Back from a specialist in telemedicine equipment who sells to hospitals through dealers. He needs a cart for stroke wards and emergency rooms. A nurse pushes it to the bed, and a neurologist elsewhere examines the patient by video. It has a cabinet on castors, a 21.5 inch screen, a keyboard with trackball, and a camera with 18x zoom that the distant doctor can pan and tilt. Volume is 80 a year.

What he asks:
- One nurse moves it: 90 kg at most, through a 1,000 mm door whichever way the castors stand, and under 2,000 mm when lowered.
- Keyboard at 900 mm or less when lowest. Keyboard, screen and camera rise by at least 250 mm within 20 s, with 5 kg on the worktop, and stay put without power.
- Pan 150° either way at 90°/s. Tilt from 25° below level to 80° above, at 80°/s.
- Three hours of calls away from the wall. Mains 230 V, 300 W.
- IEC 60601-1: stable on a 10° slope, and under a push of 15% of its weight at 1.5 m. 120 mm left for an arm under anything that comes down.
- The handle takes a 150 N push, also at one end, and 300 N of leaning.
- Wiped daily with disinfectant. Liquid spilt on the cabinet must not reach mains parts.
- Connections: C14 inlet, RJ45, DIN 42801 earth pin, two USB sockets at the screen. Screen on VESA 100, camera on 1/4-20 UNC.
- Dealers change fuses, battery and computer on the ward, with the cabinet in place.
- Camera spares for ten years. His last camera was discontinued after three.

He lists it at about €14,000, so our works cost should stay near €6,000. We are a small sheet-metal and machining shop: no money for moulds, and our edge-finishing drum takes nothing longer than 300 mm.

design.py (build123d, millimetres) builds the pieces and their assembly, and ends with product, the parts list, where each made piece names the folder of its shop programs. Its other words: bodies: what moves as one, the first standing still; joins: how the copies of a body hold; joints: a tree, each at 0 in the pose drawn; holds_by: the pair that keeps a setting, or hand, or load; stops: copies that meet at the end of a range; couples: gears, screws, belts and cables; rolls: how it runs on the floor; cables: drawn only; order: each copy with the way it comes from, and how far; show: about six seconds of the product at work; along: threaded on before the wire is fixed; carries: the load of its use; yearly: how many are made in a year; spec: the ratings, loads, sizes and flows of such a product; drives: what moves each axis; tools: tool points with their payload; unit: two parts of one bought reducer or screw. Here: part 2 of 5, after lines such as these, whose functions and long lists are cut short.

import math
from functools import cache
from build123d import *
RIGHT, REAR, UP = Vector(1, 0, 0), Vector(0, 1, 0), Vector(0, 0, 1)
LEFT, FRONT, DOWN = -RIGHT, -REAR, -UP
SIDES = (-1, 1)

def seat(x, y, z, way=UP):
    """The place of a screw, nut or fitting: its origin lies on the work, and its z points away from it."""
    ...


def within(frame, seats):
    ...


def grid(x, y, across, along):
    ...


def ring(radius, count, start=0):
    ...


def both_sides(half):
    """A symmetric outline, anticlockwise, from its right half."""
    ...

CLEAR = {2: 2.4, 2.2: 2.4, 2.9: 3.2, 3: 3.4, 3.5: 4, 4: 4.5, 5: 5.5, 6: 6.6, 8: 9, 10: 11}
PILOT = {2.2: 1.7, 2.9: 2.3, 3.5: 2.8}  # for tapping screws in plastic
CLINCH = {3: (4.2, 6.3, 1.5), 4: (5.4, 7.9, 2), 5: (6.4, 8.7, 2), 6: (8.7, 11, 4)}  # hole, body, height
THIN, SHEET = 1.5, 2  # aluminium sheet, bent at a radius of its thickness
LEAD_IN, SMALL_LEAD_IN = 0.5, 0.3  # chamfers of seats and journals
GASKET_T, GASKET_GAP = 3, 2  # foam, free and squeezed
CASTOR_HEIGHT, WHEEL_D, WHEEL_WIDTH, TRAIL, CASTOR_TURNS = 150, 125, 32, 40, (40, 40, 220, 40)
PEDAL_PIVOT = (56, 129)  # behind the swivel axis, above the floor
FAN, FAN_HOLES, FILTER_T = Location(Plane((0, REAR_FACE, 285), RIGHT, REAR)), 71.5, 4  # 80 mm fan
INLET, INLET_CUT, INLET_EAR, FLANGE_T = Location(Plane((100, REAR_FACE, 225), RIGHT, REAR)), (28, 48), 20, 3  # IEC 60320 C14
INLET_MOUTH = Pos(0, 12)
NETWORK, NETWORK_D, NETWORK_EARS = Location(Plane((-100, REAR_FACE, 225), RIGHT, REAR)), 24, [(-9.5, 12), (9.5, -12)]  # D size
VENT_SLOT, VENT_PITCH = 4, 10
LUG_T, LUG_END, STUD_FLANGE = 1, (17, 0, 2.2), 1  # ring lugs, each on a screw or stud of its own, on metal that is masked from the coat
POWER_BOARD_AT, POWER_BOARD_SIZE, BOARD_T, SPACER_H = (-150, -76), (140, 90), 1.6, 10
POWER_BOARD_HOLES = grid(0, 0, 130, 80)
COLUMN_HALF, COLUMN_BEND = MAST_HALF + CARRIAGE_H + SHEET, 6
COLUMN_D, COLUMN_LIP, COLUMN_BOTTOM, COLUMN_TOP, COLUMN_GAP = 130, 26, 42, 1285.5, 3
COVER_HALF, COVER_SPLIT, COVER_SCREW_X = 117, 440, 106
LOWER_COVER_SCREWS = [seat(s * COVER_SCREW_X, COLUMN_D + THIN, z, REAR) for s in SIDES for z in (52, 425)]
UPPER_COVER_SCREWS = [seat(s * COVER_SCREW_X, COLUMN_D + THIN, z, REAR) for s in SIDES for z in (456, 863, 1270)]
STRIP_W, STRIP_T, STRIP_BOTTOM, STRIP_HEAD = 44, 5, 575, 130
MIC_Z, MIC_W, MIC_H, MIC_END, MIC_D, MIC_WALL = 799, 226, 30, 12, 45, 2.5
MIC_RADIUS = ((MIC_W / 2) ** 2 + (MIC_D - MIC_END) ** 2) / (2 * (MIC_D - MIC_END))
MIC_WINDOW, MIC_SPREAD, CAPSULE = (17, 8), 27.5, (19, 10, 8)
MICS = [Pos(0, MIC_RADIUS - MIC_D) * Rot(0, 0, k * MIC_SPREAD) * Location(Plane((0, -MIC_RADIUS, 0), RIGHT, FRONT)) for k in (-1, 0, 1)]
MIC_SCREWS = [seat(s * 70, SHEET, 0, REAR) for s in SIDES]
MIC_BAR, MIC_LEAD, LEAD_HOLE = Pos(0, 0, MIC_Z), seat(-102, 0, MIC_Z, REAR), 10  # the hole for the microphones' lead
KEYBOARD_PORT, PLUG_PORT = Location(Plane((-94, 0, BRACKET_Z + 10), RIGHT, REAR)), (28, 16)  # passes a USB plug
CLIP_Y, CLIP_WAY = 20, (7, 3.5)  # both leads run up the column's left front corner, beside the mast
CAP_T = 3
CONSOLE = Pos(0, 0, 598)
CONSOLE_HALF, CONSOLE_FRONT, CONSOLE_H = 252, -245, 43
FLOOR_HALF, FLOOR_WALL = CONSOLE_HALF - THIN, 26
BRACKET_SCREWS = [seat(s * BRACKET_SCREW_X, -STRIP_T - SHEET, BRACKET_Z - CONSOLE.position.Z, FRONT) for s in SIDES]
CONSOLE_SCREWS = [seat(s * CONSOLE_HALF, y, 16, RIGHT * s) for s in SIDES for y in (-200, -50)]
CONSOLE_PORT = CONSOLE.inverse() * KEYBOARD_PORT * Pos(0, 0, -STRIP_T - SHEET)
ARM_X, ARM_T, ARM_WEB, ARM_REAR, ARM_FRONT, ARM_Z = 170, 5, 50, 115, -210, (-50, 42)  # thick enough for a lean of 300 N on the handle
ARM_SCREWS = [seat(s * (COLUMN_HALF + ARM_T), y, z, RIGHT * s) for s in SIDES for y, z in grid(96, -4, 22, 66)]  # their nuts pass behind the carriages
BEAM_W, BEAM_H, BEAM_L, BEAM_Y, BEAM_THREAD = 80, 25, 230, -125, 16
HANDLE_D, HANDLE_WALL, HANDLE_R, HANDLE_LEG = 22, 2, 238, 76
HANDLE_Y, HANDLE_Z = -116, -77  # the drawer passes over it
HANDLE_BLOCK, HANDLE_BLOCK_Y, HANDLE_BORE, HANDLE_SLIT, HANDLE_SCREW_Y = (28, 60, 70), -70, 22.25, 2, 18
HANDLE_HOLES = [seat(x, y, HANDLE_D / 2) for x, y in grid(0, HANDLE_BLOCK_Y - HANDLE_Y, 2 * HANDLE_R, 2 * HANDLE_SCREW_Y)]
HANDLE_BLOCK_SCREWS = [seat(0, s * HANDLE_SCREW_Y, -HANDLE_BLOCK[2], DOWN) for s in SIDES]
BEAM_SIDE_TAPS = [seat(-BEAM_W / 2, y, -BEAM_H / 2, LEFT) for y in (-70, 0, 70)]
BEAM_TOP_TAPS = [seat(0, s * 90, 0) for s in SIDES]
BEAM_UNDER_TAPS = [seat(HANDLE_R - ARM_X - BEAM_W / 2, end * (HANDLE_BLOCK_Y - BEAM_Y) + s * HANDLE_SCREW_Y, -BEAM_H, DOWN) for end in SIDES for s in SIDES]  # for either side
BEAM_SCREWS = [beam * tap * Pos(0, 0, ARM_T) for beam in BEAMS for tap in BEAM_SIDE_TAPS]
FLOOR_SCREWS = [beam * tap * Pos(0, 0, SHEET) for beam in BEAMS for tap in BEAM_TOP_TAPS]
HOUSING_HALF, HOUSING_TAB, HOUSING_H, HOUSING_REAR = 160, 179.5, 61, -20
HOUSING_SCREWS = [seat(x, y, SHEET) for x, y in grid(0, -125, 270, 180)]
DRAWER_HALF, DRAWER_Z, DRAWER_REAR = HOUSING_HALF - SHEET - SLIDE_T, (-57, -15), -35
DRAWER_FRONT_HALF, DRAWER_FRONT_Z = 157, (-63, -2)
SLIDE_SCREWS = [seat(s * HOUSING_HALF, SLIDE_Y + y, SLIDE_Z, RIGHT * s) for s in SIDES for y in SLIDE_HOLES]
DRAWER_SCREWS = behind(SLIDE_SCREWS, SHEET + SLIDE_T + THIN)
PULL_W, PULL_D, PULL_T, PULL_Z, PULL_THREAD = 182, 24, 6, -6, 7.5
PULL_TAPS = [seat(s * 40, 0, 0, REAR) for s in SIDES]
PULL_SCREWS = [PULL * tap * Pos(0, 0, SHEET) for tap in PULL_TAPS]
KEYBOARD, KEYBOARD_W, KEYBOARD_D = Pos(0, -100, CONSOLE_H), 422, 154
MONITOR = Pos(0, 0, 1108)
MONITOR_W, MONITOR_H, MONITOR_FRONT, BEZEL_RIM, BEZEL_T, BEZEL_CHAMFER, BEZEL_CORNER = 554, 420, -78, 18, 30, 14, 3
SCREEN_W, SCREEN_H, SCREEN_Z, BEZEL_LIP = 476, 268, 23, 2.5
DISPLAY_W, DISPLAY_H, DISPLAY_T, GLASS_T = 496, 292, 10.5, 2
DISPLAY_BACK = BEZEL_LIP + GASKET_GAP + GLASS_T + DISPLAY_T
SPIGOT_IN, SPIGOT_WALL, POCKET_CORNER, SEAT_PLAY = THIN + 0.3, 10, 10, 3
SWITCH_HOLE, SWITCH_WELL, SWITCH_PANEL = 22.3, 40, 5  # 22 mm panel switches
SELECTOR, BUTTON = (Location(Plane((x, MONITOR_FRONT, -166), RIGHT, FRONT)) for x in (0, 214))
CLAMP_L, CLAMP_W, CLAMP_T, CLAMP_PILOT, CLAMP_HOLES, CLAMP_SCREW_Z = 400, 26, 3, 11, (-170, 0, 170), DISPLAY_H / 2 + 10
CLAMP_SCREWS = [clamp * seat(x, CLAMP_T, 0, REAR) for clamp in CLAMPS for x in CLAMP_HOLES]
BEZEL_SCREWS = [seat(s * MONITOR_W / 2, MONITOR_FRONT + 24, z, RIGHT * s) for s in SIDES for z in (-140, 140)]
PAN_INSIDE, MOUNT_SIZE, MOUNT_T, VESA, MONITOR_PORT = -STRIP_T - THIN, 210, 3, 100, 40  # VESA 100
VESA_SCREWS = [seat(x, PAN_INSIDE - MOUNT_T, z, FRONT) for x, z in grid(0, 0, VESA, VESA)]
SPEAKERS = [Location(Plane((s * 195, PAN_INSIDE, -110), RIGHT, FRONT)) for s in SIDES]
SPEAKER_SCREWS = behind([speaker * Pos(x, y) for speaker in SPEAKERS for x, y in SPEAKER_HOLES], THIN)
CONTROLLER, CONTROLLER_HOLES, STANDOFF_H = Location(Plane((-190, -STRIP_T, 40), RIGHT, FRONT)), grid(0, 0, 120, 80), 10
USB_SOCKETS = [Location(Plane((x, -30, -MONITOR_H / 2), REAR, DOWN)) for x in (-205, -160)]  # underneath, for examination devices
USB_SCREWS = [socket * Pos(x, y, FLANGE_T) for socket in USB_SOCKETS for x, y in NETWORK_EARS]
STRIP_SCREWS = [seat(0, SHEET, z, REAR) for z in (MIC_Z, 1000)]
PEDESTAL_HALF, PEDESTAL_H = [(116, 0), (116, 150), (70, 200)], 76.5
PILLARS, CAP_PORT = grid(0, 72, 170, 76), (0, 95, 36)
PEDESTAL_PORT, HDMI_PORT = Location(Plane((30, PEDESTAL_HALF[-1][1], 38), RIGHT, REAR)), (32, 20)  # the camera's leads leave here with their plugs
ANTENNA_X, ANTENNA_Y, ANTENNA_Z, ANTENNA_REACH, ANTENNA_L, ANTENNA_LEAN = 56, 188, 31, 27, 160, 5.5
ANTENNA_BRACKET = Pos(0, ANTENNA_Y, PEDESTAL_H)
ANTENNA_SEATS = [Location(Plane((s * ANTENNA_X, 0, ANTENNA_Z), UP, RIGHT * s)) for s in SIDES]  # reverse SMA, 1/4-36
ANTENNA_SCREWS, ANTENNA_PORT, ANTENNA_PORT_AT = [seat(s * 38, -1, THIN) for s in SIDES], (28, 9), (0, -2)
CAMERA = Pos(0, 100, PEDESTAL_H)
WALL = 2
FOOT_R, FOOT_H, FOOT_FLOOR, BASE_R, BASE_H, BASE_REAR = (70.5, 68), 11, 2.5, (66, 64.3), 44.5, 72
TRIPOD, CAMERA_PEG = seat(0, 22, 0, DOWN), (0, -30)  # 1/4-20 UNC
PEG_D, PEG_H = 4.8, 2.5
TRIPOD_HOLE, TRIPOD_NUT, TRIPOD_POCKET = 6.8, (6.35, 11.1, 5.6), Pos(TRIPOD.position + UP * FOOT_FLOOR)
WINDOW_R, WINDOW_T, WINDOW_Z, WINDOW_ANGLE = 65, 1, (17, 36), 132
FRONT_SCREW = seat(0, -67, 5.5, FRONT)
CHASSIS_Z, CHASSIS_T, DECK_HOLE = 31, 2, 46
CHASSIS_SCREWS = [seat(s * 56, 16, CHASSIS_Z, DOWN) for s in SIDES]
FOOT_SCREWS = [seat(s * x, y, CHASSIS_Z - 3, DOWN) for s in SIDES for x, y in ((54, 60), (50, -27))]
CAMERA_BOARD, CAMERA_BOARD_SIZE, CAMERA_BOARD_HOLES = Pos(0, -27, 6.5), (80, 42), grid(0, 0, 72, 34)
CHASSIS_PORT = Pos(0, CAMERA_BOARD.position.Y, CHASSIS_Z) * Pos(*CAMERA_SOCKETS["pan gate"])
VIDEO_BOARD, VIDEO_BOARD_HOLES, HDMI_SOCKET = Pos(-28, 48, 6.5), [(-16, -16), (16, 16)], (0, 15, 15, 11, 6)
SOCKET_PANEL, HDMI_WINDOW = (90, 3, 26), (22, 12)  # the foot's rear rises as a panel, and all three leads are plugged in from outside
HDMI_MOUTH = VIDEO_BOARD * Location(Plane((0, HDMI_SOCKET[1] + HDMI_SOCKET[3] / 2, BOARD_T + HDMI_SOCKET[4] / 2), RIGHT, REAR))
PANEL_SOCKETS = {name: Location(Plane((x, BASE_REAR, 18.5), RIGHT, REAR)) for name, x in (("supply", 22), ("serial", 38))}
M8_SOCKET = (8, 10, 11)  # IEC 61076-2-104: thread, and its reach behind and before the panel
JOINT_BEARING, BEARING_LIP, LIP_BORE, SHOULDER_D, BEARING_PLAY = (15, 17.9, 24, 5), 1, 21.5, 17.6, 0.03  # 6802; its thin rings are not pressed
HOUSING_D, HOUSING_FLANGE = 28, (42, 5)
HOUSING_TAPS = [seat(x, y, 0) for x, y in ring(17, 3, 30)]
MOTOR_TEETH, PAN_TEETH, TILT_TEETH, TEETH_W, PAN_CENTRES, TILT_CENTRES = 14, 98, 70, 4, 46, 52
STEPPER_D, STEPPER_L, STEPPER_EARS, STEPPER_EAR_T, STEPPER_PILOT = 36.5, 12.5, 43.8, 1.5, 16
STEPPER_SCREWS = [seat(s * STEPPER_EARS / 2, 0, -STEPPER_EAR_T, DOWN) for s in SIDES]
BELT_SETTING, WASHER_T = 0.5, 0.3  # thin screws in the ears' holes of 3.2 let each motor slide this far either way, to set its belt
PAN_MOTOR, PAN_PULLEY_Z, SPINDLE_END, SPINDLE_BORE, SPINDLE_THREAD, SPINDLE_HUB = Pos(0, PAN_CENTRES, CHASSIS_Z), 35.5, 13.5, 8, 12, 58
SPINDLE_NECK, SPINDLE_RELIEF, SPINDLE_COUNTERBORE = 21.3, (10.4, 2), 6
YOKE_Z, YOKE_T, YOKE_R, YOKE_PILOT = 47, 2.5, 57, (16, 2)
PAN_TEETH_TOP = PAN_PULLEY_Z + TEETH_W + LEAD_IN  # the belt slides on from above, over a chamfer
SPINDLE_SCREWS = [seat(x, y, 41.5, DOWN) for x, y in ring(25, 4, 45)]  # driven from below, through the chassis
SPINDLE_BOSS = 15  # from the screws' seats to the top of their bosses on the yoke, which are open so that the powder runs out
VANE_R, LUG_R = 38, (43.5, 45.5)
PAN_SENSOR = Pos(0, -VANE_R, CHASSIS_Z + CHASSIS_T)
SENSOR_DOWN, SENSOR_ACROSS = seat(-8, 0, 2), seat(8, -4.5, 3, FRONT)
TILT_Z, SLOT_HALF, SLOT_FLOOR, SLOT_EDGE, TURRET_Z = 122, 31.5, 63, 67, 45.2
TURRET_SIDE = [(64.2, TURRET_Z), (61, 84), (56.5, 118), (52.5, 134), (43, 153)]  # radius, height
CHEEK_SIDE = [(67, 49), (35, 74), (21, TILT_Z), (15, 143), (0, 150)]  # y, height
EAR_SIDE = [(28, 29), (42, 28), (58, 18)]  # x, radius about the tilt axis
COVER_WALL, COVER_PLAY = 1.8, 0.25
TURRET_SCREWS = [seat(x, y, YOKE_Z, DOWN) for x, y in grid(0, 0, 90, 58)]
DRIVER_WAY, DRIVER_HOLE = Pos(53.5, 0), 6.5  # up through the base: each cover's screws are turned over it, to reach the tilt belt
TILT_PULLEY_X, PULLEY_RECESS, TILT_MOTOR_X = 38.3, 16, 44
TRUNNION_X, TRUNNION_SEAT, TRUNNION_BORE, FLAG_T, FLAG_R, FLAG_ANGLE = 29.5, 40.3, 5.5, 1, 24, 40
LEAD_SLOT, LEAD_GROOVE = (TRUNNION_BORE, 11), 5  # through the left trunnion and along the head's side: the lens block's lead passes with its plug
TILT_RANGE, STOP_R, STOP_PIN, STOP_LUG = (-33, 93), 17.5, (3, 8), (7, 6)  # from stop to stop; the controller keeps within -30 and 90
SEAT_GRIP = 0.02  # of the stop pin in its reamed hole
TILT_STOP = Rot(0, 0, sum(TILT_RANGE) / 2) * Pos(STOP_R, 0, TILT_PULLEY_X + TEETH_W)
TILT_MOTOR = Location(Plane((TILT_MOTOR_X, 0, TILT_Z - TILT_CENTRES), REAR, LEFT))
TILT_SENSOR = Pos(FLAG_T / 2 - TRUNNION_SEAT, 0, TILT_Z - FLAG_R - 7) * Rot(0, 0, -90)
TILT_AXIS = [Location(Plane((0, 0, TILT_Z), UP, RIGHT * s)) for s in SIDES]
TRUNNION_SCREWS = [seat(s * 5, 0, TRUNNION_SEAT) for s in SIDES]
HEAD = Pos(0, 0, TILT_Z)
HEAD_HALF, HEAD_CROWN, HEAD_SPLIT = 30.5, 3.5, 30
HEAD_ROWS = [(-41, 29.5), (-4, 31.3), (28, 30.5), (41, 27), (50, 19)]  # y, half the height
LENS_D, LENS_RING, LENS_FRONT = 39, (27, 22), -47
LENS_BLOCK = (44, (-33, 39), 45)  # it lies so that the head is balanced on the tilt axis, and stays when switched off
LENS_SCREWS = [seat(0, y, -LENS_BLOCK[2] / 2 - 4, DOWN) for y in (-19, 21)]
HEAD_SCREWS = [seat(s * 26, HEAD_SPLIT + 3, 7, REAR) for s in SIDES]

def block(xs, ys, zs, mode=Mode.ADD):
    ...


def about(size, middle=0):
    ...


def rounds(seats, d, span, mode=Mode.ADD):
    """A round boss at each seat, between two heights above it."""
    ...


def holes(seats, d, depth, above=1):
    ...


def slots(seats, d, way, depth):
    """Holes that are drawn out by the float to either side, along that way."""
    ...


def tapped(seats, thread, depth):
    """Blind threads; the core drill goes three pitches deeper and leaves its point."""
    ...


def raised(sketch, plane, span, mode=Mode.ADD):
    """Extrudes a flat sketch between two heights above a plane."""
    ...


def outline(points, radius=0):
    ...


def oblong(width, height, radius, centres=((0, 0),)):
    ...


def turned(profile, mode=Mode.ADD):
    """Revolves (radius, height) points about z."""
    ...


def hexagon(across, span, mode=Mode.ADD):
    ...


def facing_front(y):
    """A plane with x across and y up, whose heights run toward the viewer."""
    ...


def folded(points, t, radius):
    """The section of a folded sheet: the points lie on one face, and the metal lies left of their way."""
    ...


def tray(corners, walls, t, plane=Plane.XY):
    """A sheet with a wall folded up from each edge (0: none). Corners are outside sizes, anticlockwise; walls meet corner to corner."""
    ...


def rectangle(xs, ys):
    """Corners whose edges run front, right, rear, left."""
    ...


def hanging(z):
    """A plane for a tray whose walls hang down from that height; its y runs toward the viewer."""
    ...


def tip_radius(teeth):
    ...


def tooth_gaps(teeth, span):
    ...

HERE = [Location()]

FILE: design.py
def make_column_cap():
    with BuildPart() as cap:
        raised(outline(both_sides([(COLUMN_HALF if x > COLUMN_HALF - COLUMN_LIP else x + 6, y + 2 * bool(y)) for x, y in PEDESTAL_HALF]),
                       COLUMN_BEND + SHEET), Plane.XY, (-CAP_T, 0))
        holes([seat(x, y, 0) for x, y in PILLARS], CLEAR[4], CAP_T)
        holes([seat(*CAP_PORT[:2], 0)], CAP_PORT[2], CAP_T)
        holes([seat(0, (CAMERA * TRIPOD).position.Y, 0)], 12, CAP_T)  # passes the camera's screw on its key
        raised(oblong(4, 10, 2, [(s * 26, CAP_PORT[1]) for s in SIDES]), Plane.XY, (-CAP_T, 0), Mode.SUBTRACT)  # ties hang the harness here
    return cap.part


def rear_cover(heights, screws):
    with BuildPart() as cover:
        raised(outline(rectangle(about(2 * COVER_HALF), heights), 3), facing_front(COLUMN_D), (-THIN, 0))
        holes(screws, CLEAR[4], THIN)
    return cover.part


def make_lower_cover():
    return rear_cover((COLUMN_BOTTOM, COVER_SPLIT), LOWER_COVER_SCREWS)


def make_upper_cover():
    return rear_cover((COVER_SPLIT + 1, COLUMN_TOP - 1), UPPER_COVER_SCREWS)


def make_strip():
    """Stiffens the column's front from the lift bracket to the monitor, whose seat is its head."""
    low, high = about(STRIP_HEAD, MONITOR.position.Z)
    with BuildPart() as strip:
        raised(outline(both_sides([(STRIP_W / 2, STRIP_BOTTOM), (STRIP_W / 2, low), (STRIP_HEAD / 2, low), (STRIP_HEAD / 2, high)]), 5), Plane.XZ, (0, STRIP_T))
        holes(STRIP_SCREWS, 4, SHEET + STRIP_T)
        slots(within(CONSOLE, BRACKET_SCREWS), CLEAR[6], RIGHT, SHEET + STRIP_T)
        holes(within(MONITOR, VESA_SCREWS), CLEAR[4], MOUNT_T + THIN + STRIP_T)
        holes([MONITOR * seat(0, 0, 0, REAR)], MONITOR_PORT, STRIP_T)
    return strip.part


def mic_plan(inset):
    with BuildSketch() as plan:
        with Locations((0, MIC_RADIUS - MIC_D)):
            Circle(MIC_RADIUS - inset)
        Rectangle(MIC_W - 2 * inset, MIC_D + 1, align=(Align.CENTER, Align.MAX), mode=Mode.INTERSECT)
    return plan.sketch


def make_microphone_bar():
    with BuildPart() as bar:
        raised(mic_plan(0), Plane.XY, about(MIC_H))
        fillet(bar.edges().filter_by(lambda edge: edge.center().Y < -1), 1.5)
        raised(mic_plan(MIC_WALL), Plane.XY, about(MIC_H - 2 * MIC_WALL), Mode.SUBTRACT)
        block(about(STRIP_W + 0.6), (-STRIP_T - 0.3, 0), about(MIC_H), Mode.SUBTRACT)
        for screw in MIC_SCREWS:
            block(about(8, screw.position.X), (-14, 0), about(MIC_H - MIC_WALL))
        holes(MIC_SCREWS, PILOT[3.5], SHEET + 13)
        for mic in MICS:
            raised(oblong(CAPSULE[0] + 4, CAPSULE[1] + 4, 1), Plane(mic), (-MIC_WALL - 4, -MIC_WALL / 2))
            raised(oblong(CAPSULE[0] + 0.4, CAPSULE[1] + 0.4, 0.5), Plane(mic), (-MIC_WALL - 5, -1.5), Mode.SUBTRACT)
            raised(oblong(*MIC_WINDOW, 0.5), Plane(mic), (-MIC_WALL, 1), Mode.SUBTRACT)
    return bar.part


# Console

def make_right_arm():
    inner, step = COLUMN_HALF + ARM_T, -STRIP_T + 1
    side = [(ARM_FRONT, -BEAM_H), (step, ARM_Z[0]), (ARM_REAR, ARM_Z[0]), (ARM_REAR, ARM_Z[1]), (step, ARM_Z[1]), (step, -0.5), (ARM_FRONT, -0.5)]
    with BuildPart() as arm:
        raised(folded([(ARM_X, ARM_FRONT), (ARM_X, ARM_WEB), (inner, ARM_WEB), (inner, ARM_REAR)], ARM_T, ARM_T), Plane.XY, ARM_Z)
        raised(outline(side, 3), Plane.YZ, (0, 2 * ARM_X), Mode.INTERSECT)
        holes(ARM_SCREWS + BEAM_SCREWS, CLEAR[6], ARM_T)
    return arm.part


def make_left_arm():
    with BuildPart() as arm:
        add(make_right_arm())
        mirror(about=Plane.YZ, mode=Mode.REPLACE)
    return arm.part


def make_beam():
    with BuildPart() as beam:
        Box(BEAM_W, BEAM_L, BEAM_H, align=(Align.CENTER, Align.CENTER, Align.MAX))
        tapped(BEAM_SIDE_TAPS + BEAM_UNDER_TAPS, 6, BEAM_THREAD)
        tapped(BEAM_TOP_TAPS, 5, BEAM_THREAD)
    return beam.part


def make_handle_block():
    """Slit on its inner side: the two screws pin the tube and draw the bore shut on it."""
    with BuildPart() as handle_block:
        Box(*HANDLE_BLOCK, align=(Align.CENTER, Align.CENTER, Align.MAX))
        rounds([seat(0, 0, HANDLE_Z + BEAM_H, REAR)], HANDLE_BORE, about(HANDLE_BLOCK[1]), Mode.SUBTRACT)
        block((-HANDLE_BLOCK[0] / 2, 0), about(HANDLE_BLOCK[1]), about(HANDLE_SLIT, HANDLE_Z + BEAM_H), Mode.SUBTRACT)
        holes(HANDLE_BLOCK_SCREWS, CLEAR[6], HANDLE_BLOCK[2])
    return handle_block.part


def make_handle():
    with BuildPart() as handle:
        with BuildLine():
            Line((-HANDLE_R, HANDLE_LEG), (-HANDLE_R, 0))
            ThreePointArc((-HANDLE_R, 0), (0, -HANDLE_R), (HANDLE_R, 0))
            Line((HANDLE_R, 0), (HANDLE_R, HANDLE_LEG))
        with BuildSketch(Plane((-HANDLE_R, HANDLE_LEG, 0), z_dir=FRONT)):
            Circle(HANDLE_D / 2)
            Circle(HANDLE_D / 2 - HANDLE_WALL, mode=Mode.SUBTRACT)
        sweep()
        holes(HANDLE_HOLES, CLEAR[6], HANDLE_D + 1)
    return handle.part


def make_console_floor():
    with BuildPart() as floor:
        tray(rectangle(about(2 * FLOOR_HALF), (CONSOLE_FRONT + THIN + 0.5, -STRIP_T)), [FLOOR_WALL, FLOOR_WALL, CONSOLE_H - THIN - 0.3, FLOOR_WALL], SHEET)
        holes(FLOOR_SCREWS, CLEAR[5], SHEET)
        holes(HOUSING_SCREWS, CLEAR[4], SHEET)
        slots(BRACKET_SCREWS, CLEAR[6], RIGHT, SHEET)
        holes(CONSOLE_SCREWS, CLINCH[4][0], THIN + SHEET)
        raised(oblong(*PLUG_PORT, PLUG_PORT[1] / 2), Plane(CONSOLE_PORT), (0, SHEET), Mode.SUBTRACT)
    return floor.part


def make_console_cover():
    with BuildPart() as cover:
        tray(rectangle(about(2 * CONSOLE_HALF), (STRIP_T, -CONSOLE_FRONT)), [0] + [CONSOLE_H] * 3, THIN, hanging(CONSOLE_H))
        raised(oblong(KEYBOARD_W + 1.2, KEYBOARD_D + 1.2, 2), Plane(KEYBOARD), (-THIN, 0), Mode.SUBTRACT)
        holes(CONSOLE_SCREWS, CLEAR[4], THIN)
    return cover.part


def make_drawer_housing():
    face, bend = CONSOLE_FRONT + SHEET, 2 * SHEET
    with BuildPart() as housing:
        tray(rectangle(about(2 * HOUSING_HALF), (-HOUSING_REAR, -face - 4 * bend)), [0, HOUSING_H, 0, HOUSING_H], SHEET, hanging(0))
        for s in SIDES:
            tab = [(s * (HOUSING_HALF - SHEET), face + 5 * bend), (s * (HOUSING_HALF - SHEET), face), (s * HOUSING_TAB, face)]
            raised(folded(tab[::s], SHEET, SHEET), Plane.XY, (-HOUSING_H, -bend - 0.5))
        holes(HOUSING_SCREWS, CLINCH[4][0], 2 * SHEET)
        holes(SLIDE_SCREWS, CLEAR[4], SHEET)
    return housing.part


def make_drawer():
    with BuildPart() as drawer:
        tray(rectangle(about(2 * DRAWER_HALF), (CONSOLE_FRONT + SHEET, DRAWER_REAR)), [DRAWER_Z[1] - DRAWER_Z[0]] * 4, THIN, Plane.XY.offset(DRAWER_Z[0]))
        holes(DRAWER_SCREWS, CLEAR[4], THIN)
    return drawer.part


def make_drawer_front():
    with BuildPart() as front:
        raised(outline(rectangle(about(2 * DRAWER_FRONT_HALF), DRAWER_FRONT_Z), 1.5), facing_front(CONSOLE_FRONT), (-SHEET, 0))
        holes(PULL_SCREWS, CLEAR[3], SHEET)
    return front.part


def make_pull():
    tip = 1.5
    with BuildPart() as pull:
        with BuildSketch(Plane.XY.offset(-PULL_T / 2)):
            with BuildLine():
                Polyline((-PULL_W / 2, -tip), (-PULL_W / 2, 0), (PULL_W / 2, 0), (PULL_W / 2, -tip))
                ThreePointArc((PULL_W / 2, -tip), (0, -PULL_D), (-PULL_W / 2, -tip))
            make_face()
        extrude(amount=PULL_T, dir=UP)
        tapped(PULL_TAPS, 3, PULL_THREAD)
    return pull.part


# Monitor

def make_bezel():
    face, screen = facing_front(MONITOR_FRONT), [(0, SCREEN_Z)]
    spigot = MONITOR_W - 2 * SPIGOT_IN, MONITOR_H - 2 * SPIGOT_IN
    rim = [Vector(x, z) for x, z in rectangle(about(MONITOR_W), about(MONITOR_H))]
    with BuildPart() as bezel:
        raised(outline(rim), face, (-BEZEL_RIM, 0))
        chamfer(bezel.faces().sort_by(Axis.Y)[0].edges(), BEZEL_CHAMFER)
        raised(outline(rim, BEZEL_CORNER), face, (-BEZEL_RIM, 0), Mode.INTERSECT)
        raised(oblong(*spigot, BEZEL_CORNER), face, (-BEZEL_T, -BEZEL_RIM))
        raised(oblong(*(size - 2 * SPIGOT_WALL for size in spigot), POCKET_CORNER), face, (-BEZEL_T, -DISPLAY_BACK), Mode.SUBTRACT)
        raised(oblong(DISPLAY_W + 2 * SEAT_PLAY, DISPLAY_H + 2 * SEAT_PLAY, POCKET_CORNER - 1, screen), face, (-DISPLAY_BACK, -BEZEL_LIP), Mode.SUBTRACT)
        raised(oblong(SCREEN_W, SCREEN_H, BEZEL_CORNER, screen), face, (-BEZEL_LIP, 0), Mode.SUBTRACT)
        holes([SELECTOR, BUTTON], SWITCH_HOLE, SWITCH_PANEL)
        rounds([SELECTOR, BUTTON], SWITCH_WELL, (-DISPLAY_BACK, -SWITCH_PANEL), Mode.SUBTRACT)
        holes(CLAMP_SCREWS, PILOT[3.5], CLAMP_T + CLAMP_PILOT)
        holes(BEZEL_SCREWS, 4, SPIGOT_IN + SPIGOT_WALL)
    return bezel.part


def make_gasket():
    """Foam between bezel and glass, which the clamps squeeze by a third."""
    with BuildPart() as gasket:
        with BuildSketch(Plane.XZ):
            RectangleRounded(DISPLAY_W, DISPLAY_H, 3)
            RectangleRounded(SCREEN_W + 2, SCREEN_H + 2, 3, mode=Mode.SUBTRACT)
        extrude(amount=-GASKET_T)
    return gasket.part


def make_display_clamp():
    with BuildPart() as clamp:
        raised(oblong(CLAMP_L, CLAMP_W, 4, [(0, 7 - CLAMP_W / 2)]), Plane.XZ, (-CLAMP_T, 0))
        holes([seat(x, CLAMP_T, 0, REAR) for x in CLAMP_HOLES], CLEAR[3.5], CLAMP_T)
    return clamp.part


def make_monitor_pan():
    back, through = facing_front(-STRIP_T), (0, THIN)
    vents = [(s * (140 + k * VENT_PITCH), 160) for s in SIDES for k in range(12)]
    with BuildPart() as pan:
        tray(rectangle(about(MONITOR_W), about(MONITOR_H)), [-MONITOR_FRONT - BEZEL_RIM - STRIP_T] * 4, THIN, back)
        raised(oblong(VENT_SLOT, 40, VENT_SLOT / 2, vents), back, through, Mode.SUBTRACT)
        raised(oblong(VENT_SLOT, 32, VENT_SLOT / 2, [(s.position.X + k * VENT_PITCH, s.position.Z) for s in SPEAKERS for k in range(-3, 4)]), back,
               through, Mode.SUBTRACT)
        holes(VESA_SCREWS, CLEAR[4], MOUNT_T + THIN)
        holes([seat(0, -STRIP_T, 0, REAR)], MONITOR_PORT, THIN)
        holes(BEZEL_SCREWS + SPEAKER_SCREWS, CLEAR[3], THIN)
        holes([CONTROLLER * Pos(x, y) for x, y in CONTROLLER_HOLES], CLINCH[3][0], 0, THIN)
        holes(USB_SOCKETS, NETWORK_D, THIN)
        holes(USB_SCREWS, CLEAR[3], FLANGE_T + THIN)
    return pan.part


def make_monitor_mount():
    """Spreads the load of the four VESA screws over the pan."""
    with BuildPart() as mount:
        raised(oblong(MOUNT_SIZE, MOUNT_SIZE, 10), facing_front(PAN_INSIDE), (0, MOUNT_T))
        holes(VESA_SCREWS, CLEAR[4], MOUNT_T)
        holes([seat(0, PAN_INSIDE, 0, REAR)], MONITOR_PORT, MOUNT_T)
    return mount.part


# Pedestal

def make_pedestal():
    with BuildPart() as pedestal:
        tray([(x, -y) for x, y in reversed(both_sides(PEDESTAL_HALF))], [PEDESTAL_H] * 6, THIN, hanging(PEDESTAL_H))
        holes([CAMERA * Pos(TRIPOD.position)], TRIPOD_HOLE, THIN)
        holes([CAMERA * Pos(*CAMERA_PEG)], PEG_D + 0.7, THIN)
        raised(oblong(*HDMI_PORT, HDMI_PORT[1] / 2), Plane(PEDESTAL_PORT), (-THIN, 0), Mode.SUBTRACT)
        holes(within(ANTENNA_BRACKET, ANTENNA_SCREWS), CLINCH[3][0], 2 * THIN)
        raised(oblong(*ANTENNA_PORT, ANTENNA_PORT[1] / 2, [ANTENNA_PORT_AT]), Plane(ANTENNA_BRACKET), (-THIN, 0), Mode.SUBTRACT)
    return pedestal.part


def make_antenna_bracket():
    """Stands behind the camera."""
    height, depth = ANTENNA_Z + 10, 20
    with BuildPart() as bracket:
        raised(folded(both_sides([(ANTENNA_X, 0), (ANTENNA_X, height)]), THIN, THIN), Plane.XZ, about(depth))
        raised(outline(rectangle(about(depth), (-height, height)), 5), Plane.YZ, about(4 * ANTENNA_X), Mode.INTERSECT)
        raised(oblong(*ANTENNA_PORT, ANTENNA_PORT[1] / 2, [ANTENNA_PORT_AT]), Plane.XY, (0, THIN), Mode.SUBTRACT)
        holes(ANTENNA_SEATS, 6.5, THIN)
        holes(ANTENNA_SCREWS, CLEAR[3], THIN)
    return bracket.part


# Camera base

def base_plan(radius, z):
    """Round in front and square behind."""
    rear = BASE_REAR + radius - BASE_R[0]
    with BuildSketch(Plane.XY.offset(z)) as plan:
        with BuildLine():
            FilletPolyline((radius, 0), (radius, rear), (-radius, rear), (-radius, 0), radius=radius - 58)
            ThreePointArc((-radius, 0), (0, -radius), (radius, 0))
        make_face()
    return plan.sketch


def make_camera_foot():
    boards = [CAMERA_BOARD * Pos(x, y) for x, y in CAMERA_BOARD_HOLES] + [VIDEO_BOARD * Pos(x, y) for x, y in VIDEO_BOARD_HOLES]
    inside = BASE_R[0] - WALL
    with BuildPart() as foot:
        loft([base_plan(FOOT_R[0], 0), base_plan(FOOT_R[1], FOOT_H)], ruled=True)
        fillet(foot.faces().sort_by(Axis.Z)[-1].edges(), 1.5)
        extrude(base_plan(inside, FOOT_FLOOR), FOOT_H, dir=UP, mode=Mode.SUBTRACT)
        rounds(FOOT_SCREWS, 9, (-3, CHASSIS_Z - 4))
        rounds(boards, 5.5, (-CAMERA_BOARD.position.Z + 1, 0))
        rounds([TRIPOD], 17, (-9, -1))
        rounds([seat(*CAMERA_PEG, 0)], PEG_D, (-PEG_H, 0))
        block(about(SOCKET_PANEL[0]), (BASE_REAR - SOCKET_PANEL[1], BASE_REAR), (1, SOCKET_PANEL[2]))
        raised(oblong(*HDMI_WINDOW, 2), Plane(HDMI_MOUTH), (0, 10), Mode.SUBTRACT)
        holes(PANEL_SOCKETS.values(), M8_SOCKET[0] + 0.3, SOCKET_PANEL[1], 0)
        holes(FOOT_SCREWS, CLEAR[2.9], 3, 0)
        holes(FOOT_SCREWS, 6.2, 0, CHASSIS_Z)
        holes(boards, PILOT[2.2], 5.5)
        holes([TRIPOD], TRIPOD_HOLE, FOOT_FLOOR)
        raised(outline(ring((TRIPOD_NUT[1] + 0.3) / math.sqrt(3), 6)), Plane(TRIPOD_POCKET), (0, FOOT_H), Mode.SUBTRACT)
        holes([DRIVER_WAY], DRIVER_HOLE, 0, FOOT_FLOOR)
        holes([FRONT_SCREW], CLEAR[2.9], 4)
        holes([FRONT_SCREW], 6.4, 0, 5)
    return foot.part


def window_band(outer, inner, angle, span, mode=Mode.ADD):
    revolve(Plane.XZ.rotated((0, 0, -90 - angle / 2)) * outline(rectangle((inner, outer), span)), Axis.Z, angle, mode=mode)


def make_camera_shell():
    under, inside = BASE_H - WALL, BASE_R[0] - WALL
    posts = [Pos(screw.position.X, screw.position.Y, CHASSIS_Z + CHASSIS_T) for screw in CHASSIS_SCREWS + FOOT_SCREWS]
    with BuildPart() as shell:
        loft([base_plan(BASE_R[0], FOOT_H), base_plan(BASE_R[1], BASE_H)], ruled=True)
        loft([base_plan(inside - 0.4, FOOT_H), base_plan(BASE_R[1] - WALL - 0.4, under)], ruled=True, mode=Mode.SUBTRACT)
        window_band(WINDOW_R + 3, WINDOW_R - WINDOW_T, WINDOW_ANGLE + 0.6, (WINDOW_Z[0] - 0.3, WINDOW_Z[1] + 0.3), Mode.SUBTRACT)
        block(about(30), (-BASE_R[0], -55), (21, 31), Mode.SUBTRACT)  # for the remote control's light and the lamps
        block(about(SOCKET_PANEL[0] + 0.6), about(10, BASE_REAR), (0, SOCKET_PANEL[2] + 0.3), Mode.SUBTRACT)
        holes([seat(0, 0, BASE_H)], 2 * DECK_HOLE, WALL)
        holes([DRIVER_WAY * Pos(0, 0, BASE_H)], DRIVER_HOLE, WALL)
        block(about(6), (LUG_R[0], DECK_HOLE + 1), (under, BASE_H))  # the yoke's lug meets it just past the pan range
        block(about(9), (0.3 - inside, 7 - inside), (FOOT_FLOOR + 0.3, FOOT_H + 3))
        block(about(9), (-inside - 1, 7 - inside), (FOOT_H + 0.3, FOOT_H + 3))
        extrude(base_plan(inside + 1, 0) - base_plan(inside - 0.3, 0), FOOT_H, dir=UP, mode=Mode.SUBTRACT)
        rounds(posts, 7.5, (0, under - CHASSIS_Z - CHASSIS_T + 1))
        holes(posts, PILOT[2.9], 0, 9.5)
        holes([FRONT_SCREW], PILOT[2.9], 11)
    return shell.part


def make_camera_window():
    with BuildPart() as window:
        window_band(WINDOW_R, WINDOW_R - WINDOW_T, WINDOW_ANGLE, WINDOW_Z)
    return window.part


def make_chassis():
    top = Pos(0, 0, CHASSIS_Z + CHASSIS_T)
    with BuildPart() as chassis:
        extrude(base_plan(BASE_R[1] - 3, CHASSIS_Z), CHASSIS_T, dir=UP)
        holes([top], LIP_BORE, CHASSIS_T)
        holes([top * DRIVER_WAY] + [top * Pos(screw.position.X, screw.position.Y) for screw in SPINDLE_SCREWS], DRIVER_HOLE, CHASSIS_T)
        holes(within(top, HOUSING_TAPS), CLEAR[3], CHASSIS_T)
        holes([PAN_MOTOR], STEPPER_PILOT + 3 * BELT_SETTING, 0, CHASSIS_T)
        holes(within(PAN_MOTOR, STEPPER_SCREWS) + [PAN_SENSOR * SENSOR_DOWN], 2, 5)
        holes(CHASSIS_SCREWS + FOOT_SCREWS, CLEAR[2.9], 5)
        holes([CHASSIS_PORT], LEAD_HOLE, 0, CHASSIS_T)  # the sensor's lead
        raised(oblong(11, 12, 2, [(0, 3 - BASE_R[1])]), Plane(top), (-CHASSIS_T, 0), Mode.SUBTRACT)  # lets the shell's front lug pass
    return chassis.part

def make_pan_housing():
    """Holds both pan bearings under the chassis."""
    seat_r, depth = (JOINT_BEARING[2] + BEARING_PLAY) / 2, 2 * JOINT_BEARING[3]
    flange_r, flange_t = HOUSING_FLANGE[0] / 2, HOUSING_FLANGE[1]
    with BuildPart() as housing:
        turned([(seat_r + SMALL_LEAD_IN, 0), (flange_r, 0), (flange_r, -flange_t), (HOUSING_D / 2, -flange_t), (HOUSING_D / 2, -depth - BEARING_LIP),
                (LIP_BORE / 2, -depth - BEARING_LIP), (LIP_BORE / 2, -depth), (seat_r, -depth), (seat_r, -SMALL_LEAD_IN)])
        holes(HOUSING_TAPS, 3, flange_t)
    return housing.part


def spindle_profile():
    """Radius and height, from the thread's end to the pulley, and from the pulley to the yoke's pilot."""
    thread, relief, journal, pilot = SPINDLE_THREAD / 2, SPINDLE_RELIEF[0] / 2, (JOINT_BEARING[0] - BEARING_PLAY) / 2, YOKE_PILOT[0] / 2
    run_out, top, start = SPINDLE_NECK - SPINDLE_RELIEF[1], YOKE_Z + YOKE_PILOT[1], 0.7
    stem = [(thread - start, SPINDLE_END), (thread, SPINDLE_END + start), (thread, run_out), (relief, run_out), (relief, SPINDLE_NECK),
            (journal - SMALL_LEAD_IN, SPINDLE_NECK), (journal, SPINDLE_NECK + SMALL_LEAD_IN), (journal, CHASSIS_Z),
            (SHOULDER_D / 2, CHASSIS_Z), (SHOULDER_D / 2, PAN_PULLEY_Z), (tip_radius(PAN_TEETH), PAN_PULLEY_Z)]
    hub = [(tip_radius(PAN_TEETH), PAN_TEETH_TOP - LEAD_IN), (tip_radius(PAN_TEETH) - LEAD_IN, PAN_TEETH_TOP), (SPINDLE_HUB / 2, PAN_TEETH_TOP),
           (SPINDLE_HUB / 2, YOKE_Z), (pilot, YOKE_Z), (pilot, top - LEAD_IN), (pilot - LEAD_IN, top)]
    return stem, hub


def make_pan_spindle():
    """Hollow spindle, pulley and yoke seat in one."""
    (stem, hub), bore = spindle_profile(), SPINDLE_BORE / 2
    with BuildPart() as spindle:
        turned([(bore, SPINDLE_END), *stem, *hub, (bore, hub[-1][1])])
        tooth_gaps(PAN_TEETH, (PAN_PULLEY_Z, PAN_TEETH_TOP))
        holes(SPINDLE_SCREWS, CLEAR[2.9], YOKE_Z, 0)
        holes(SPINDLE_SCREWS, SPINDLE_COUNTERBORE, 0, YOKE_Z)
    return spindle.part


# Camera turret

def moved_in(points, inset):
    """The points of a curve, moved to the left of its way."""
    points = [Vector(p) for p in points]
    return [p + UP.cross(b - a).normalized() * inset for a, p, b in zip(points[:1] + points, points, points[1:] + points[-1:])]


@cache
def turret_skin(inset):
    """The right half of the turret, or the room that lies so far inside it: a tapering drum, scooped in front and behind, with an ear round the tilt axis."""
    low = TURRET_Z - 5 * bool(inset)
    with BuildSketch() as drum:
        with BuildLine():
            side = moved_in(TURRET_SIDE, inset)
            side[0] = Vector(side[0].X + 0.06 * (TURRET_Z - low), low)
            ThreePointArc(*side[:3])
            ThreePointArc(*side[2:])
            Polyline(side[-1], (0, side[-1].Y), (0, low), side[0])
        make_face()
    with BuildSketch() as cheek:
        with BuildLine():
            rear = moved_in(CHEEK_SIDE + [(-CHEEK_SIDE[-2][0], CHEEK_SIDE[-2][1])], inset)
            for s in SIDES:
                side = [(s * p.X, p.Y) for p in rear]
                Line((side[0][0], low - 1), side[0])
                ThreePointArc(*side[:3])
                RadiusArc(side[2], side[3], -s * 42)
            ThreePointArc(rear[3], rear[4], (-rear[3].X, rear[3].Y))
            Line((rear[0].X, low - 1), (-rear[0].X, low - 1))
        make_face()
    with BuildSketch() as ear:
        with BuildLine():
            crown = [(p.X, TILT_Z + p.Y) for p in moved_in(EAR_SIDE, -inset)]
            ThreePointArc(*crown)
            Polyline(crown[0], (crown[0][0], TILT_Z), (crown[-1][0], TILT_Z), crown[-1])
        make_face()
    with BuildPart() as body:
        raised(cheek.sketch, Plane.YZ, (0, 70))
        revolve(Plane.XZ * ear.sketch, Axis((0, 0, TILT_Z), RIGHT))
        revolve(Plane.XZ.rotated((0, 0, 180)) * drum.sketch, Axis.Z, mode=Mode.INTERSECT)
    return body.part


def slot_section(grow):
    """The U between the cheeks, in which the head swings."""
    half, sag = SLOT_HALF + grow, SLOT_EDGE - SLOT_FLOOR
    with BuildSketch() as slot:
        with BuildLine():
            ThreePointArc((-half, SLOT_FLOOR - grow + sag), (0, SLOT_FLOOR - grow), (half, SLOT_FLOOR - grow + sag))
            Polyline((half, SLOT_FLOOR - grow + sag), (half, 160), (-half, 160), (-half, SLOT_FLOOR - grow + sag))
        make_face()
    return slot.sketch


def make_right_cover():
    screws = [screw for screw in TURRET_SCREWS if screw.position.X > 0]
    with BuildPart() as bosses:
        for screw in screws:
            block((screw.position.X - 3, 70), about(6, screw.position.Y), (YOKE_Z + YOKE_T, YOKE_Z + YOKE_T + 7))
        add(turret_skin(COVER_WALL / 2), mode=Mode.INTERSECT)
    with BuildPart() as cover:
        add(turret_skin(0))
        add(turret_skin(COVER_WALL), mode=Mode.SUBTRACT)
        add(bosses.part)
        raised(slot_section(WALL + COVER_PLAY), Plane.XZ, about(140), Mode.SUBTRACT)
        block(about(COVER_PLAY), about(140), (0, SLOT_FLOOR), Mode.SUBTRACT)  # the seam
        holes(screws, PILOT[2.2], YOKE_T + 8)
    return cover.part


def make_left_cover():
    with BuildPart() as cover:
        add(make_right_cover())
        mirror(about=Plane.YZ, mode=Mode.REPLACE)
    return cover.part


def make_yoke():
    """Lines the U between the covers, and carries the tilt bearings, stops, motor and sensor. Under its floor the leads lie in a slack coil."""
    arm, floor = (SLOT_HALF, SLOT_HALF + WALL), YOKE_Z + YOKE_T
    bearing = SLOT_HALF + BEARING_LIP, SLOT_HALF + BEARING_LIP + JOINT_BEARING[3]
    motor_posts, sensor_post = within(TILT_MOTOR, STEPPER_SCREWS), [TILT_SENSOR * SENSOR_ACROSS]
    with BuildPart() as liner:
        raised(slot_section(WALL) - slot_section(0), Plane.XZ, about(140))
        add(turret_skin(0), mode=Mode.INTERSECT)
    with BuildPart() as half:
        block(arm, about(140), (YOKE_Z + 1, SLOT_EDGE))
        for s in SIDES:  # ribs under the floor, and up the arm
            block((0, arm[1]), about(WALL, s * 26), (YOKE_Z + 1, SLOT_EDGE))
            block((arm[0], arm[1] + 4), about(WALL, s * 13), (YOKE_Z + 1, TILT_Z))
        add(turret_skin(COVER_WALL + 2 * COVER_PLAY), mode=Mode.INTERSECT)
        raised(slot_section(WALL / 2), Plane.XZ, about(140), Mode.SUBTRACT)
        add(liner.part)
        rounds(TILT_AXIS[1:], JOINT_BEARING[2] + 5, (SLOT_HALF, bearing[1]))
        block((arm[0] - 1, arm[1] + 1), about(16), (floor, floor + 10), Mode.SUBTRACT)  # cable way
    with BuildPart() as yoke:
        rounds(HERE, 2 * YOKE_R, (YOKE_Z, floor))
        add(half.part)
        add(half.part.mirror(Plane.YZ))
        rounds(SPINDLE_SCREWS, 7, (-SPINDLE_BOSS, SPINDLE_SCREWS[0].position.Z - YOKE_Z))
        rounds(motor_posts, 7, (SLOT_HALF + 1 - TILT_MOTOR_X - STEPPER_EAR_T, -STEPPER_EAR_T))
        rounds(sensor_post, 6, (-11.5, -2))
        block(about(4), about(1.2, -VANE_R), (PAN_PULLEY_Z + 5, YOKE_Z))  # breaks the pan sensor's beam
        block(about(6), [-r for r in LUG_R], (BASE_H - WALL, YOKE_Z))
        for s, end in zip(SIDES[::-1], TILT_RANGE):  # the tilt pulley's pin meets their square faces
            lug = rectangle(about(STOP_LUG[0], STOP_R), (s * STOP_PIN[0] / 2, s * (STOP_PIN[0] / 2 + STOP_LUG[1])))
            raised(outline(lug), Plane(TILT_AXIS[1] * Rot(0, 0, sum(TILT_RANGE) / 2 - end)), (SLOT_HALF + 1, bearing[1]))
        holes([seat(0, 0, YOKE_Z, DOWN)], YOKE_PILOT[0] + 0.2, YOKE_T)
        holes(SPINDLE_SCREWS, PILOT[2.9], SPINDLE_BOSS)
        holes(TURRET_SCREWS, CLEAR[2.2], YOKE_T)
        holes(motor_posts, PILOT[2.2], 11)
        holes(sensor_post, PILOT[2.2], 11)
        rounds(TILT_AXIS, LIP_BORE, (SLOT_HALF - 1, bearing[1]), Mode.SUBTRACT)
        rounds(TILT_AXIS, JOINT_BEARING[2] + BEARING_PLAY, (bearing[0], bearing[1] + 1), Mode.SUBTRACT)
    return yoke.part


def trunnion_stub():
    """Radius and distance from the head's middle, from the pilot in the head to the shoulder on the bearing."""
    journal, shoulder = (JOINT_BEARING[0] - BEARING_PLAY) / 2, SLOT_HALF + BEARING_LIP + JOINT_BEARING[3]
    return [(TRUNNION_BORE / 2, TRUNNION_X), (journal - SMALL_LEAD_IN, TRUNNION_X), (journal, TRUNNION_X + SMALL_LEAD_IN), (journal, shoulder),
            (SHOULDER_D / 2, shoulder)]


def make_tilt_pulley():
    tip, face = tip_radius(TILT_TEETH), TILT_PULLEY_X + TEETH_W
    with BuildPart() as pulley:
        turned(trunnion_stub() + [(SHOULDER_D / 2, TILT_PULLEY_X), (tip, TILT_PULLEY_X), (tip, face), (TRUNNION_BORE / 2, face)])
        tooth_gaps(TILT_TEETH, (TILT_PULLEY_X, face))
        holes(HERE, PULLEY_RECESS, -TRUNNION_SEAT, face)
        holes([TILT_STOP], STOP_PIN[0] - SEAT_GRIP, TEETH_W)
        holes(TRUNNION_SCREWS, CLEAR[2.2], TRUNNION_SEAT - TRUNNION_X)
    return pulley.part


def make_trunnion():
    """Hollow, for the lens block's lead."""
    face = TRUNNION_SEAT - FLAG_T
    with BuildPart() as trunnion:
        turned(trunnion_stub() + [(SHOULDER_D / 2, face), (TRUNNION_BORE / 2, face)])
        raised(oblong(*LEAD_SLOT, LEAD_SLOT[0] / 2), Plane.XY, (TRUNNION_X, face), Mode.SUBTRACT)
        holes(TRUNNION_SCREWS, CLEAR[2.2], TRUNNION_SEAT - TRUNNION_X)
    return trunnion.part


def make_tilt_flag():
    """Breaks the tilt sensor's beam wherever the head looks below level: the controller knows at once which way its zero lies."""
    with BuildPart() as flag:
        with BuildSketch(Plane.XY.offset(TRUNNION_SEAT - FLAG_T)):
            with BuildLine():
                rim = CenterArc((0, 0), FLAG_R, 180, FLAG_ANGLE)
                Polyline(rim @ 1, (0, 0), rim @ 0)
            make_face()
            Circle(SHOULDER_D / 2)
            SlotOverall(*LEAD_SLOT[::-1], rotation=90, mode=Mode.SUBTRACT)
        extrude(amount=FLAG_T, dir=UP)
        holes(TRUNNION_SCREWS, CLEAR[2.2], FLAG_T)
    return flag.part


# Camera head

@cache
def head_skin(inset):
    """Flat sides, crowned above and below."""
    half = HEAD_HALF - inset
    rows = [(y + inset * (k == 0) - inset * (k == len(HEAD_ROWS) - 1), h - inset * (1 + 0.2 * (y > HEAD_SPLIT))) for k, (y, h) in enumerate(HEAD_ROWS)]
    with BuildPart() as body:
        for y, height in rows:
            with BuildSketch(facing_front(y)):
                with BuildLine():
                    for s in SIDES:
                        ThreePointArc((-half, s * (height - HEAD_CROWN)), (0, s * height), (half, s * (height - HEAD_CROWN)))
                        Line((s * half, HEAD_CROWN - height), (s * half, height - HEAD_CROWN))
                make_face()
        loft()
        if not inset:
            ends = body.faces().sort_by(Axis.Y)
            fillet([edge for end in (ends[0], ends[-1]) for edge in end.edges() if abs(edge.center().Z) > 1], 2.5)
    return body.part


@cache
def head_hollow():
    """The head before it is parted: rails at the sides take the trunnions' and the cap's screws, a keel takes the lens block."""
    width, length, height = LENS_BLOCK
    with BuildPart() as room:
        add(head_skin(WALL))
        for s in SIDES:
            block((s * (width / 2 + 0.5), s * HEAD_HALF), (-12, HEAD_SPLIT + 6), (-9, 12), Mode.SUBTRACT)
        block(about(12), (length[0] + 6, HEAD_SPLIT - 3), (-40, -height / 2), Mode.SUBTRACT)
    with BuildPart() as head:
        add(head_skin(0))
        add(room.part, mode=Mode.SUBTRACT)
        holes(HEAD_SCREWS, 4.8, 0, 30)
        block((-width / 2 - 0.5 - LEAD_GROOVE, -width / 2), (-LEAD_SLOT[1] / 2, HEAD_SPLIT + 7), about(LEAD_SLOT[0]), Mode.SUBTRACT)  # the lead's way to the block's back
    return head.part


def make_head_shell():
    face = HEAD_ROWS[0][0]
    trunnions = [side * screw for side in within(Pos(0, 0, -TILT_Z), TILT_AXIS) for screw in TRUNNION_SCREWS]
    pilots = [seat(s * HEAD_HALF, 0, 0, RIGHT * s) for s in SIDES]
    with BuildPart() as shell:
        add(head_hollow())
        split(bisect_by=facing_front(HEAD_SPLIT))
        with BuildSketch():
            Polygon((0, face + 1), (0, LENS_FRONT), (LENS_RING[1], LENS_FRONT), (LENS_RING[0], face), (LENS_RING[0], face + 1), align=None)
        revolve(axis=Axis.Y)
        holes([seat(0, LENS_FRONT, 0, FRONT)], LENS_D + 0.4, 10)
        holes(pilots, JOINT_BEARING[0] + 0.3, HEAD_HALF - TRUNNION_X)
        raised(oblong(*LEAD_SLOT, LEAD_SLOT[0] / 2), Plane(HEAD.inverse() * TILT_AXIS[0]), (LENS_BLOCK[0] / 2, HEAD_HALF), Mode.SUBTRACT)
        holes(trunnions, PILOT[2.2], 18)
        holes(HEAD_SCREWS, PILOT[2.2], 11)
        holes(LENS_SCREWS, CLEAR[2], 4, 0)
        holes(LENS_SCREWS, 4.4, 0, 8)
    return shell.part


def make_head_cap():
    with BuildPart() as cap:
        add(head_hollow())
        split(bisect_by=facing_front(HEAD_SPLIT), keep=Keep.BOTTOM)
        holes(HEAD_SCREWS, CLEAR[2.2], 3)
    return cap.part


# Circuit boards, bare

def make_power_board():
    with BuildPart() as board:
        raised(oblong(*POWER_BOARD_SIZE, 3), Plane.XY, (0, BOARD_T))
        holes([Pos(x, y) for x, y in POWER_BOARD_HOLES], 3.2, 0, BOARD_T)
    return board.part


def make_camera_board():
    with BuildPart() as board:
        raised(oblong(*CAMERA_BOARD_SIZE, 4), Plane.XY, (0, BOARD_T))
        holes([Pos(x, y) for x, y in CAMERA_BOARD_HOLES], 2.7, 0, BOARD_T)
    return board.part


# Standard parts

HEADS = {  # diameter, height, key
    "ISO4762": {2: (3.8, 2, 1.5), 4: (7, 4, 3), 5: (8.5, 5, 4), 6: (10, 6, 5), 8: (13, 8, 6), 10: (16, 10, 8)},
    "ISO7380": {3: (5.7, 1.65, 2), 4: (7.6, 2.2, 2.5), 5: (9.5, 2.75, 3), 6: (10.5, 3.3, 4)},
    "TAPPING": {2.2: (4.2, 1.8, 2), 2.9: (5.5, 2.4, 2.8), 3.5: (6.6, 2.9, 3.4)},
}


@cache
def screw(name):
    """By its name, such as ISO7380 M4x8."""
    standard, size = name.split()
    d, length = map(float, size.lstrip("M").split("x"))
    head, high, key = HEADS[standard][d]
    flat, point = (0.1, 0.8) if standard == "TAPPING" else (0.38, 0.12)
    tip = [(0, -length), (flat * d, -length), (d / 2, point * d - length)]
    crown = {"ISO4762": [(0.5, 0.9), (0.45, 1)], "ISO7380": [(0.5, 0.15), (0.42, 0.55), (0.22, 1)], "TAPPING": [(0.5, 0.58), (0.33, 1)]}[standard]
    with BuildPart() as part:
        turned(tip + [(d / 2, 0), (head / 2, 0)] + [(head * r, high * z) for r, z in crown] + [(0, high)])
        if standard == "TAPPING":
            for size in ((key, key / 4), (key / 4, key)):
                block(about(size[0]), about(size[1]), (high / 2, high), Mode.SUBTRACT)
        else:
            hexagon(key, (0.45 * high, high), Mode.SUBTRACT)
    return part.part


def tube(outside, bore, span):
    with BuildPart() as part:
        rounds(HERE, outside, span)
        if bore:
            rounds(HERE, bore, span, Mode.SUBTRACT)
    return part.part


def nut(thread, across, height, collar=0):
    corner = across / math.sqrt(3)
    edge = (corner - across / 2) * math.tan(math.radians(30))
    with BuildPart() as part:
        hexagon(across, (0, height))
        turned([(thread / 2, 0), (across / 2 - 0.05, 0), (corner + 0.1, edge + 0.1), (corner + 0.1, height - edge - 0.1),
                (across / 2 - 0.05, height), (thread / 2, height)], Mode.INTERSECT)
        if collar:
            turned([(thread / 2, height), (0.47 * across, height), (0.47 * across, height + collar - 0.5), (0.4 * across, height + collar), (thread / 2, height + collar)])
    return part.part


def clinch_nut(thread):
    shank, body, height = CLINCH[thread]
    with BuildPart() as part:
        turned([(thread / 2, -0.9), (shank / 2, -0.9), (shank / 2, 0), (body / 2, 0), (body / 2, height), (thread / 2, height)])
    return part.part


def flanged_stud(thread, length):
    with BuildPart() as part:
        rounds(HERE, 2 * thread, (0, STUD_FLANGE))
        rounds(HERE, thread, (0, length))
    return part.part


def bearing_rings(bearing):
    bore, inner, outside, width = bearing
    return tube(inner, bore, (0, width)), tube(outside, inner + 0.5, (0, width))


def make_pillar():
    with BuildPart() as pillar:
        hexagon(7, (0, PEDESTAL_H - THIN))
        holes([seat(0, 0, 0, DOWN), seat(0, 0, PEDESTAL_H - THIN)], 4, 12)
    return pillar.part


def make_board_spacer():
    with BuildPart() as spacer:
        hexagon(5.5, (0, SPACER_H))
        rounds(HERE, 3, (-6, 0))
        holes([seat(0, 0, SPACER_H)], 3, 7)
    return spacer.part


def make_grommet(hole, wall):
    with BuildPart() as grommet:
        turned([(hole / 2 - 1.5, -1), (hole / 2 + 2, -1), (hole / 2 + 2, 0), (hole / 2, 0), (hole / 2, wall), (hole / 2 + 2, wall),
                (hole / 2 + 2, wall + 1), (hole / 2 - 1.5, wall + 1)])
    return grommet.part


def make_slot_grommet(slot, wall):
    with BuildPart() as grommet:
        for grow, span, mode in ((4, (-1, 0), Mode.ADD), (0, (0, wall), Mode.ADD), (4, (wall, wall + 1), Mode.ADD), (-3, (-1, wall + 1), Mode.SUBTRACT)):
            raised(oblong(slot[0] + grow, slot[1] + grow, (slot[1] + grow) / 2), Plane.XY, span, mode)
    return grommet.part


def make_slot_sleeve(slot, span):
    with BuildPart() as sleeve:
        for grow, mode in ((0.2, Mode.ADD), (-1.5, Mode.SUBTRACT)):
            raised(oblong(slot[0] + grow, slot[1] + grow, (slot[0] + grow) / 2), Plane.XY, span, mode)
    return sleeve.part


def make_lead_clip():
    with BuildPart() as clip:
        raised(oblong(16, 16, 2), Plane.XY, (0, 1.5))
        block(about(CLIP_WAY[0] + 3), about(8), (1.5, CLIP_WAY[1] + 3))
        block(about(CLIP_WAY[0]), about(8), (1.5, CLIP_WAY[1] + 1.5), Mode.SUBTRACT)
        block(about(1), about(8), (1.5, CLIP_WAY[1] + 3), Mode.SUBTRACT)
    return clip.part


def make_dowel(d, length):
    with BuildPart() as dowel:
        rounds(HERE, d, (0, length))
        chamfer(dowel.edges().filter_by(GeomType.CIRCLE), SMALL_LEAD_IN)
    return dowel.part


def make_lug(hole):
    """Its barrel lies along x."""
    with BuildPart() as lug:
        rounds(HERE, 2 * hole, (0, LUG_T))
        block((0, 10), about(4), (0, LUG_T))
        rounds([seat(*LUG_END, RIGHT)], 2 * LUG_END[2] - 0.4, (-8, 0))
        holes(HERE, hole + 0.3, 0, LUG_T)
    return lug.part


# Castor, from the floor under its swivel axis; it trails toward +y

AXLE = Location(Plane((0, TRAIL, WHEEL_D / 2), REAR, RIGHT))
PEDAL_PIN = seat(0, *PEDAL_PIVOT, RIGHT)


def make_castor_head():
    with BuildPart() as head:
        turned([(0, 127), (11, 127), (11, 136), (21, 136), (21, CASTOR_HEIGHT), (0, CASTOR_HEIGHT)])
        holes([seat(0, 0, CASTOR_HEIGHT)], 10, 18)
    return head.part


def make_castor_fork():
    with BuildPart() as fork:
        raised(outline([(-16, 136), (-16, 108), (34, 48), (56, 58), (66, 112), (66, 136)], 5), Plane.YZ, about(WHEEL_WIDTH + 13))
        block(about(WHEEL_WIDTH + 4), (-30, 80), (0, 126), Mode.SUBTRACT)
        block(about(WHEEL_WIDTH + 4), (46, 80), (0, 140), Mode.SUBTRACT)
        rounds(HERE, 48, (125, 136))
        rounds([AXLE], 8, about(WHEEL_WIDTH + 15))
        rounds([PEDAL_PIN], 5, about(WHEEL_WIDTH + 8))
        holes([seat(0, 0, 136)], 22.1, 9.2)
    return fork.part


def make_castor_pedal():
    y, z = PEDAL_PIVOT
    with BuildPart() as pedal:
        raised(outline([(y - 5, z + 5), (y - 5, z - 4), (y + 14, z - 4), (y + 22, z - 1), (y + 52, z - 5), (y + 52, z), (y + 22, z + 5)], 1.5),
               Plane.YZ, about(WHEEL_WIDTH + 3.6))
        rounds([PEDAL_PIN], 5.1, about(2 * WHEEL_WIDTH), Mode.SUBTRACT)
    return pedal.part


def make_castor_tyre():
    with BuildPart() as tyre:
        with BuildSketch(Plane.XZ):
            with BuildLine():
                edge = WHEEL_D / 2 - 5
                Polyline((edge, -WHEEL_WIDTH / 2), (edge - 3, -WHEEL_WIDTH / 2), (edge - 3, WHEEL_WIDTH / 2), (edge, WHEEL_WIDTH / 2))
                ThreePointArc((edge, WHEEL_WIDTH / 2), (WHEEL_D / 2, 0), (edge, -WHEEL_WIDTH / 2))
            make_face()
        revolve(axis=Axis.Z)
    return tyre.part


# Cabinet fittings

def make_gauge():
    with BuildPart() as gauge:
        turned([(0, -31), (26, -31), (26, 0), (31.5, 0), (31.5, 3), (28, 6), (27, 6), (27, 5), (0, 5)])
        block(about(36), about(11), (4.4, 6), Mode.SUBTRACT)  # display
        rounds([Pos(x, y) for x, y in ((-10, -16), (10, -16), (0, -12.5), (0, -19.5))], 6.5, (4, 6))  # keys
    return gauge.part


def make_fan():
    with BuildPart() as fan:
        raised(oblong(80, 80, 5), Plane.XY, (-25, 0))
        holes(HERE, 76, 25)
        rounds(HERE, 34, (-25, -2))
        for turn in (0, 90):
            raised(oblong(78, 4, 1), Plane.XY.rotated((0, 0, turn)), (-25, -22))
        with Locations(*(Rot(0, 0, k * 360 / 7) * Pos(26, 0, -11) * Rot(40, 0, 0) for k in range(7))):
            Box(20, 20, 1.2)
        holes([Pos(x, y) for x, y in grid(0, 0, FAN_HOLES, FAN_HOLES)], CLEAR[4], 25)
    return fan.part


def make_filter():
    with BuildPart() as guard:
        raised(oblong(84, 84, 5), Plane.XY, (0, FILTER_T))
        raised(oblong(5, 62, 2.5, [(k * 7, 0) for k in range(-4, 5)]), Plane.XY, (0, FILTER_T), Mode.SUBTRACT)
        holes([Pos(x, y) for x, y in grid(0, 0, FAN_HOLES, FAN_HOLES)], CLEAR[4], 0, FILTER_T)
    return guard.part


def make_inlet():
    with BuildPart() as inlet:
        raised(oblong(50, 54, 8), Plane.XY, (0, FLANGE_T))
        raised(oblong(INLET_CUT[0] - 0.6, INLET_CUT[1] - 0.6, 2), Plane.XY, (-30, 0))
        raised(oblong(24.4, 16.4, 2), Plane(INLET_MOUTH), (-13, FLANGE_T), Mode.SUBTRACT)
        raised(oblong(22, 16, 1, [(0, -12)]), Plane.XY, (FLANGE_T, FLANGE_T + 1))  # fuse drawer
        holes([Pos(s * INLET_EAR, 0) for s in SIDES], CLEAR[3], 0, FLANGE_T)
    return inlet.part
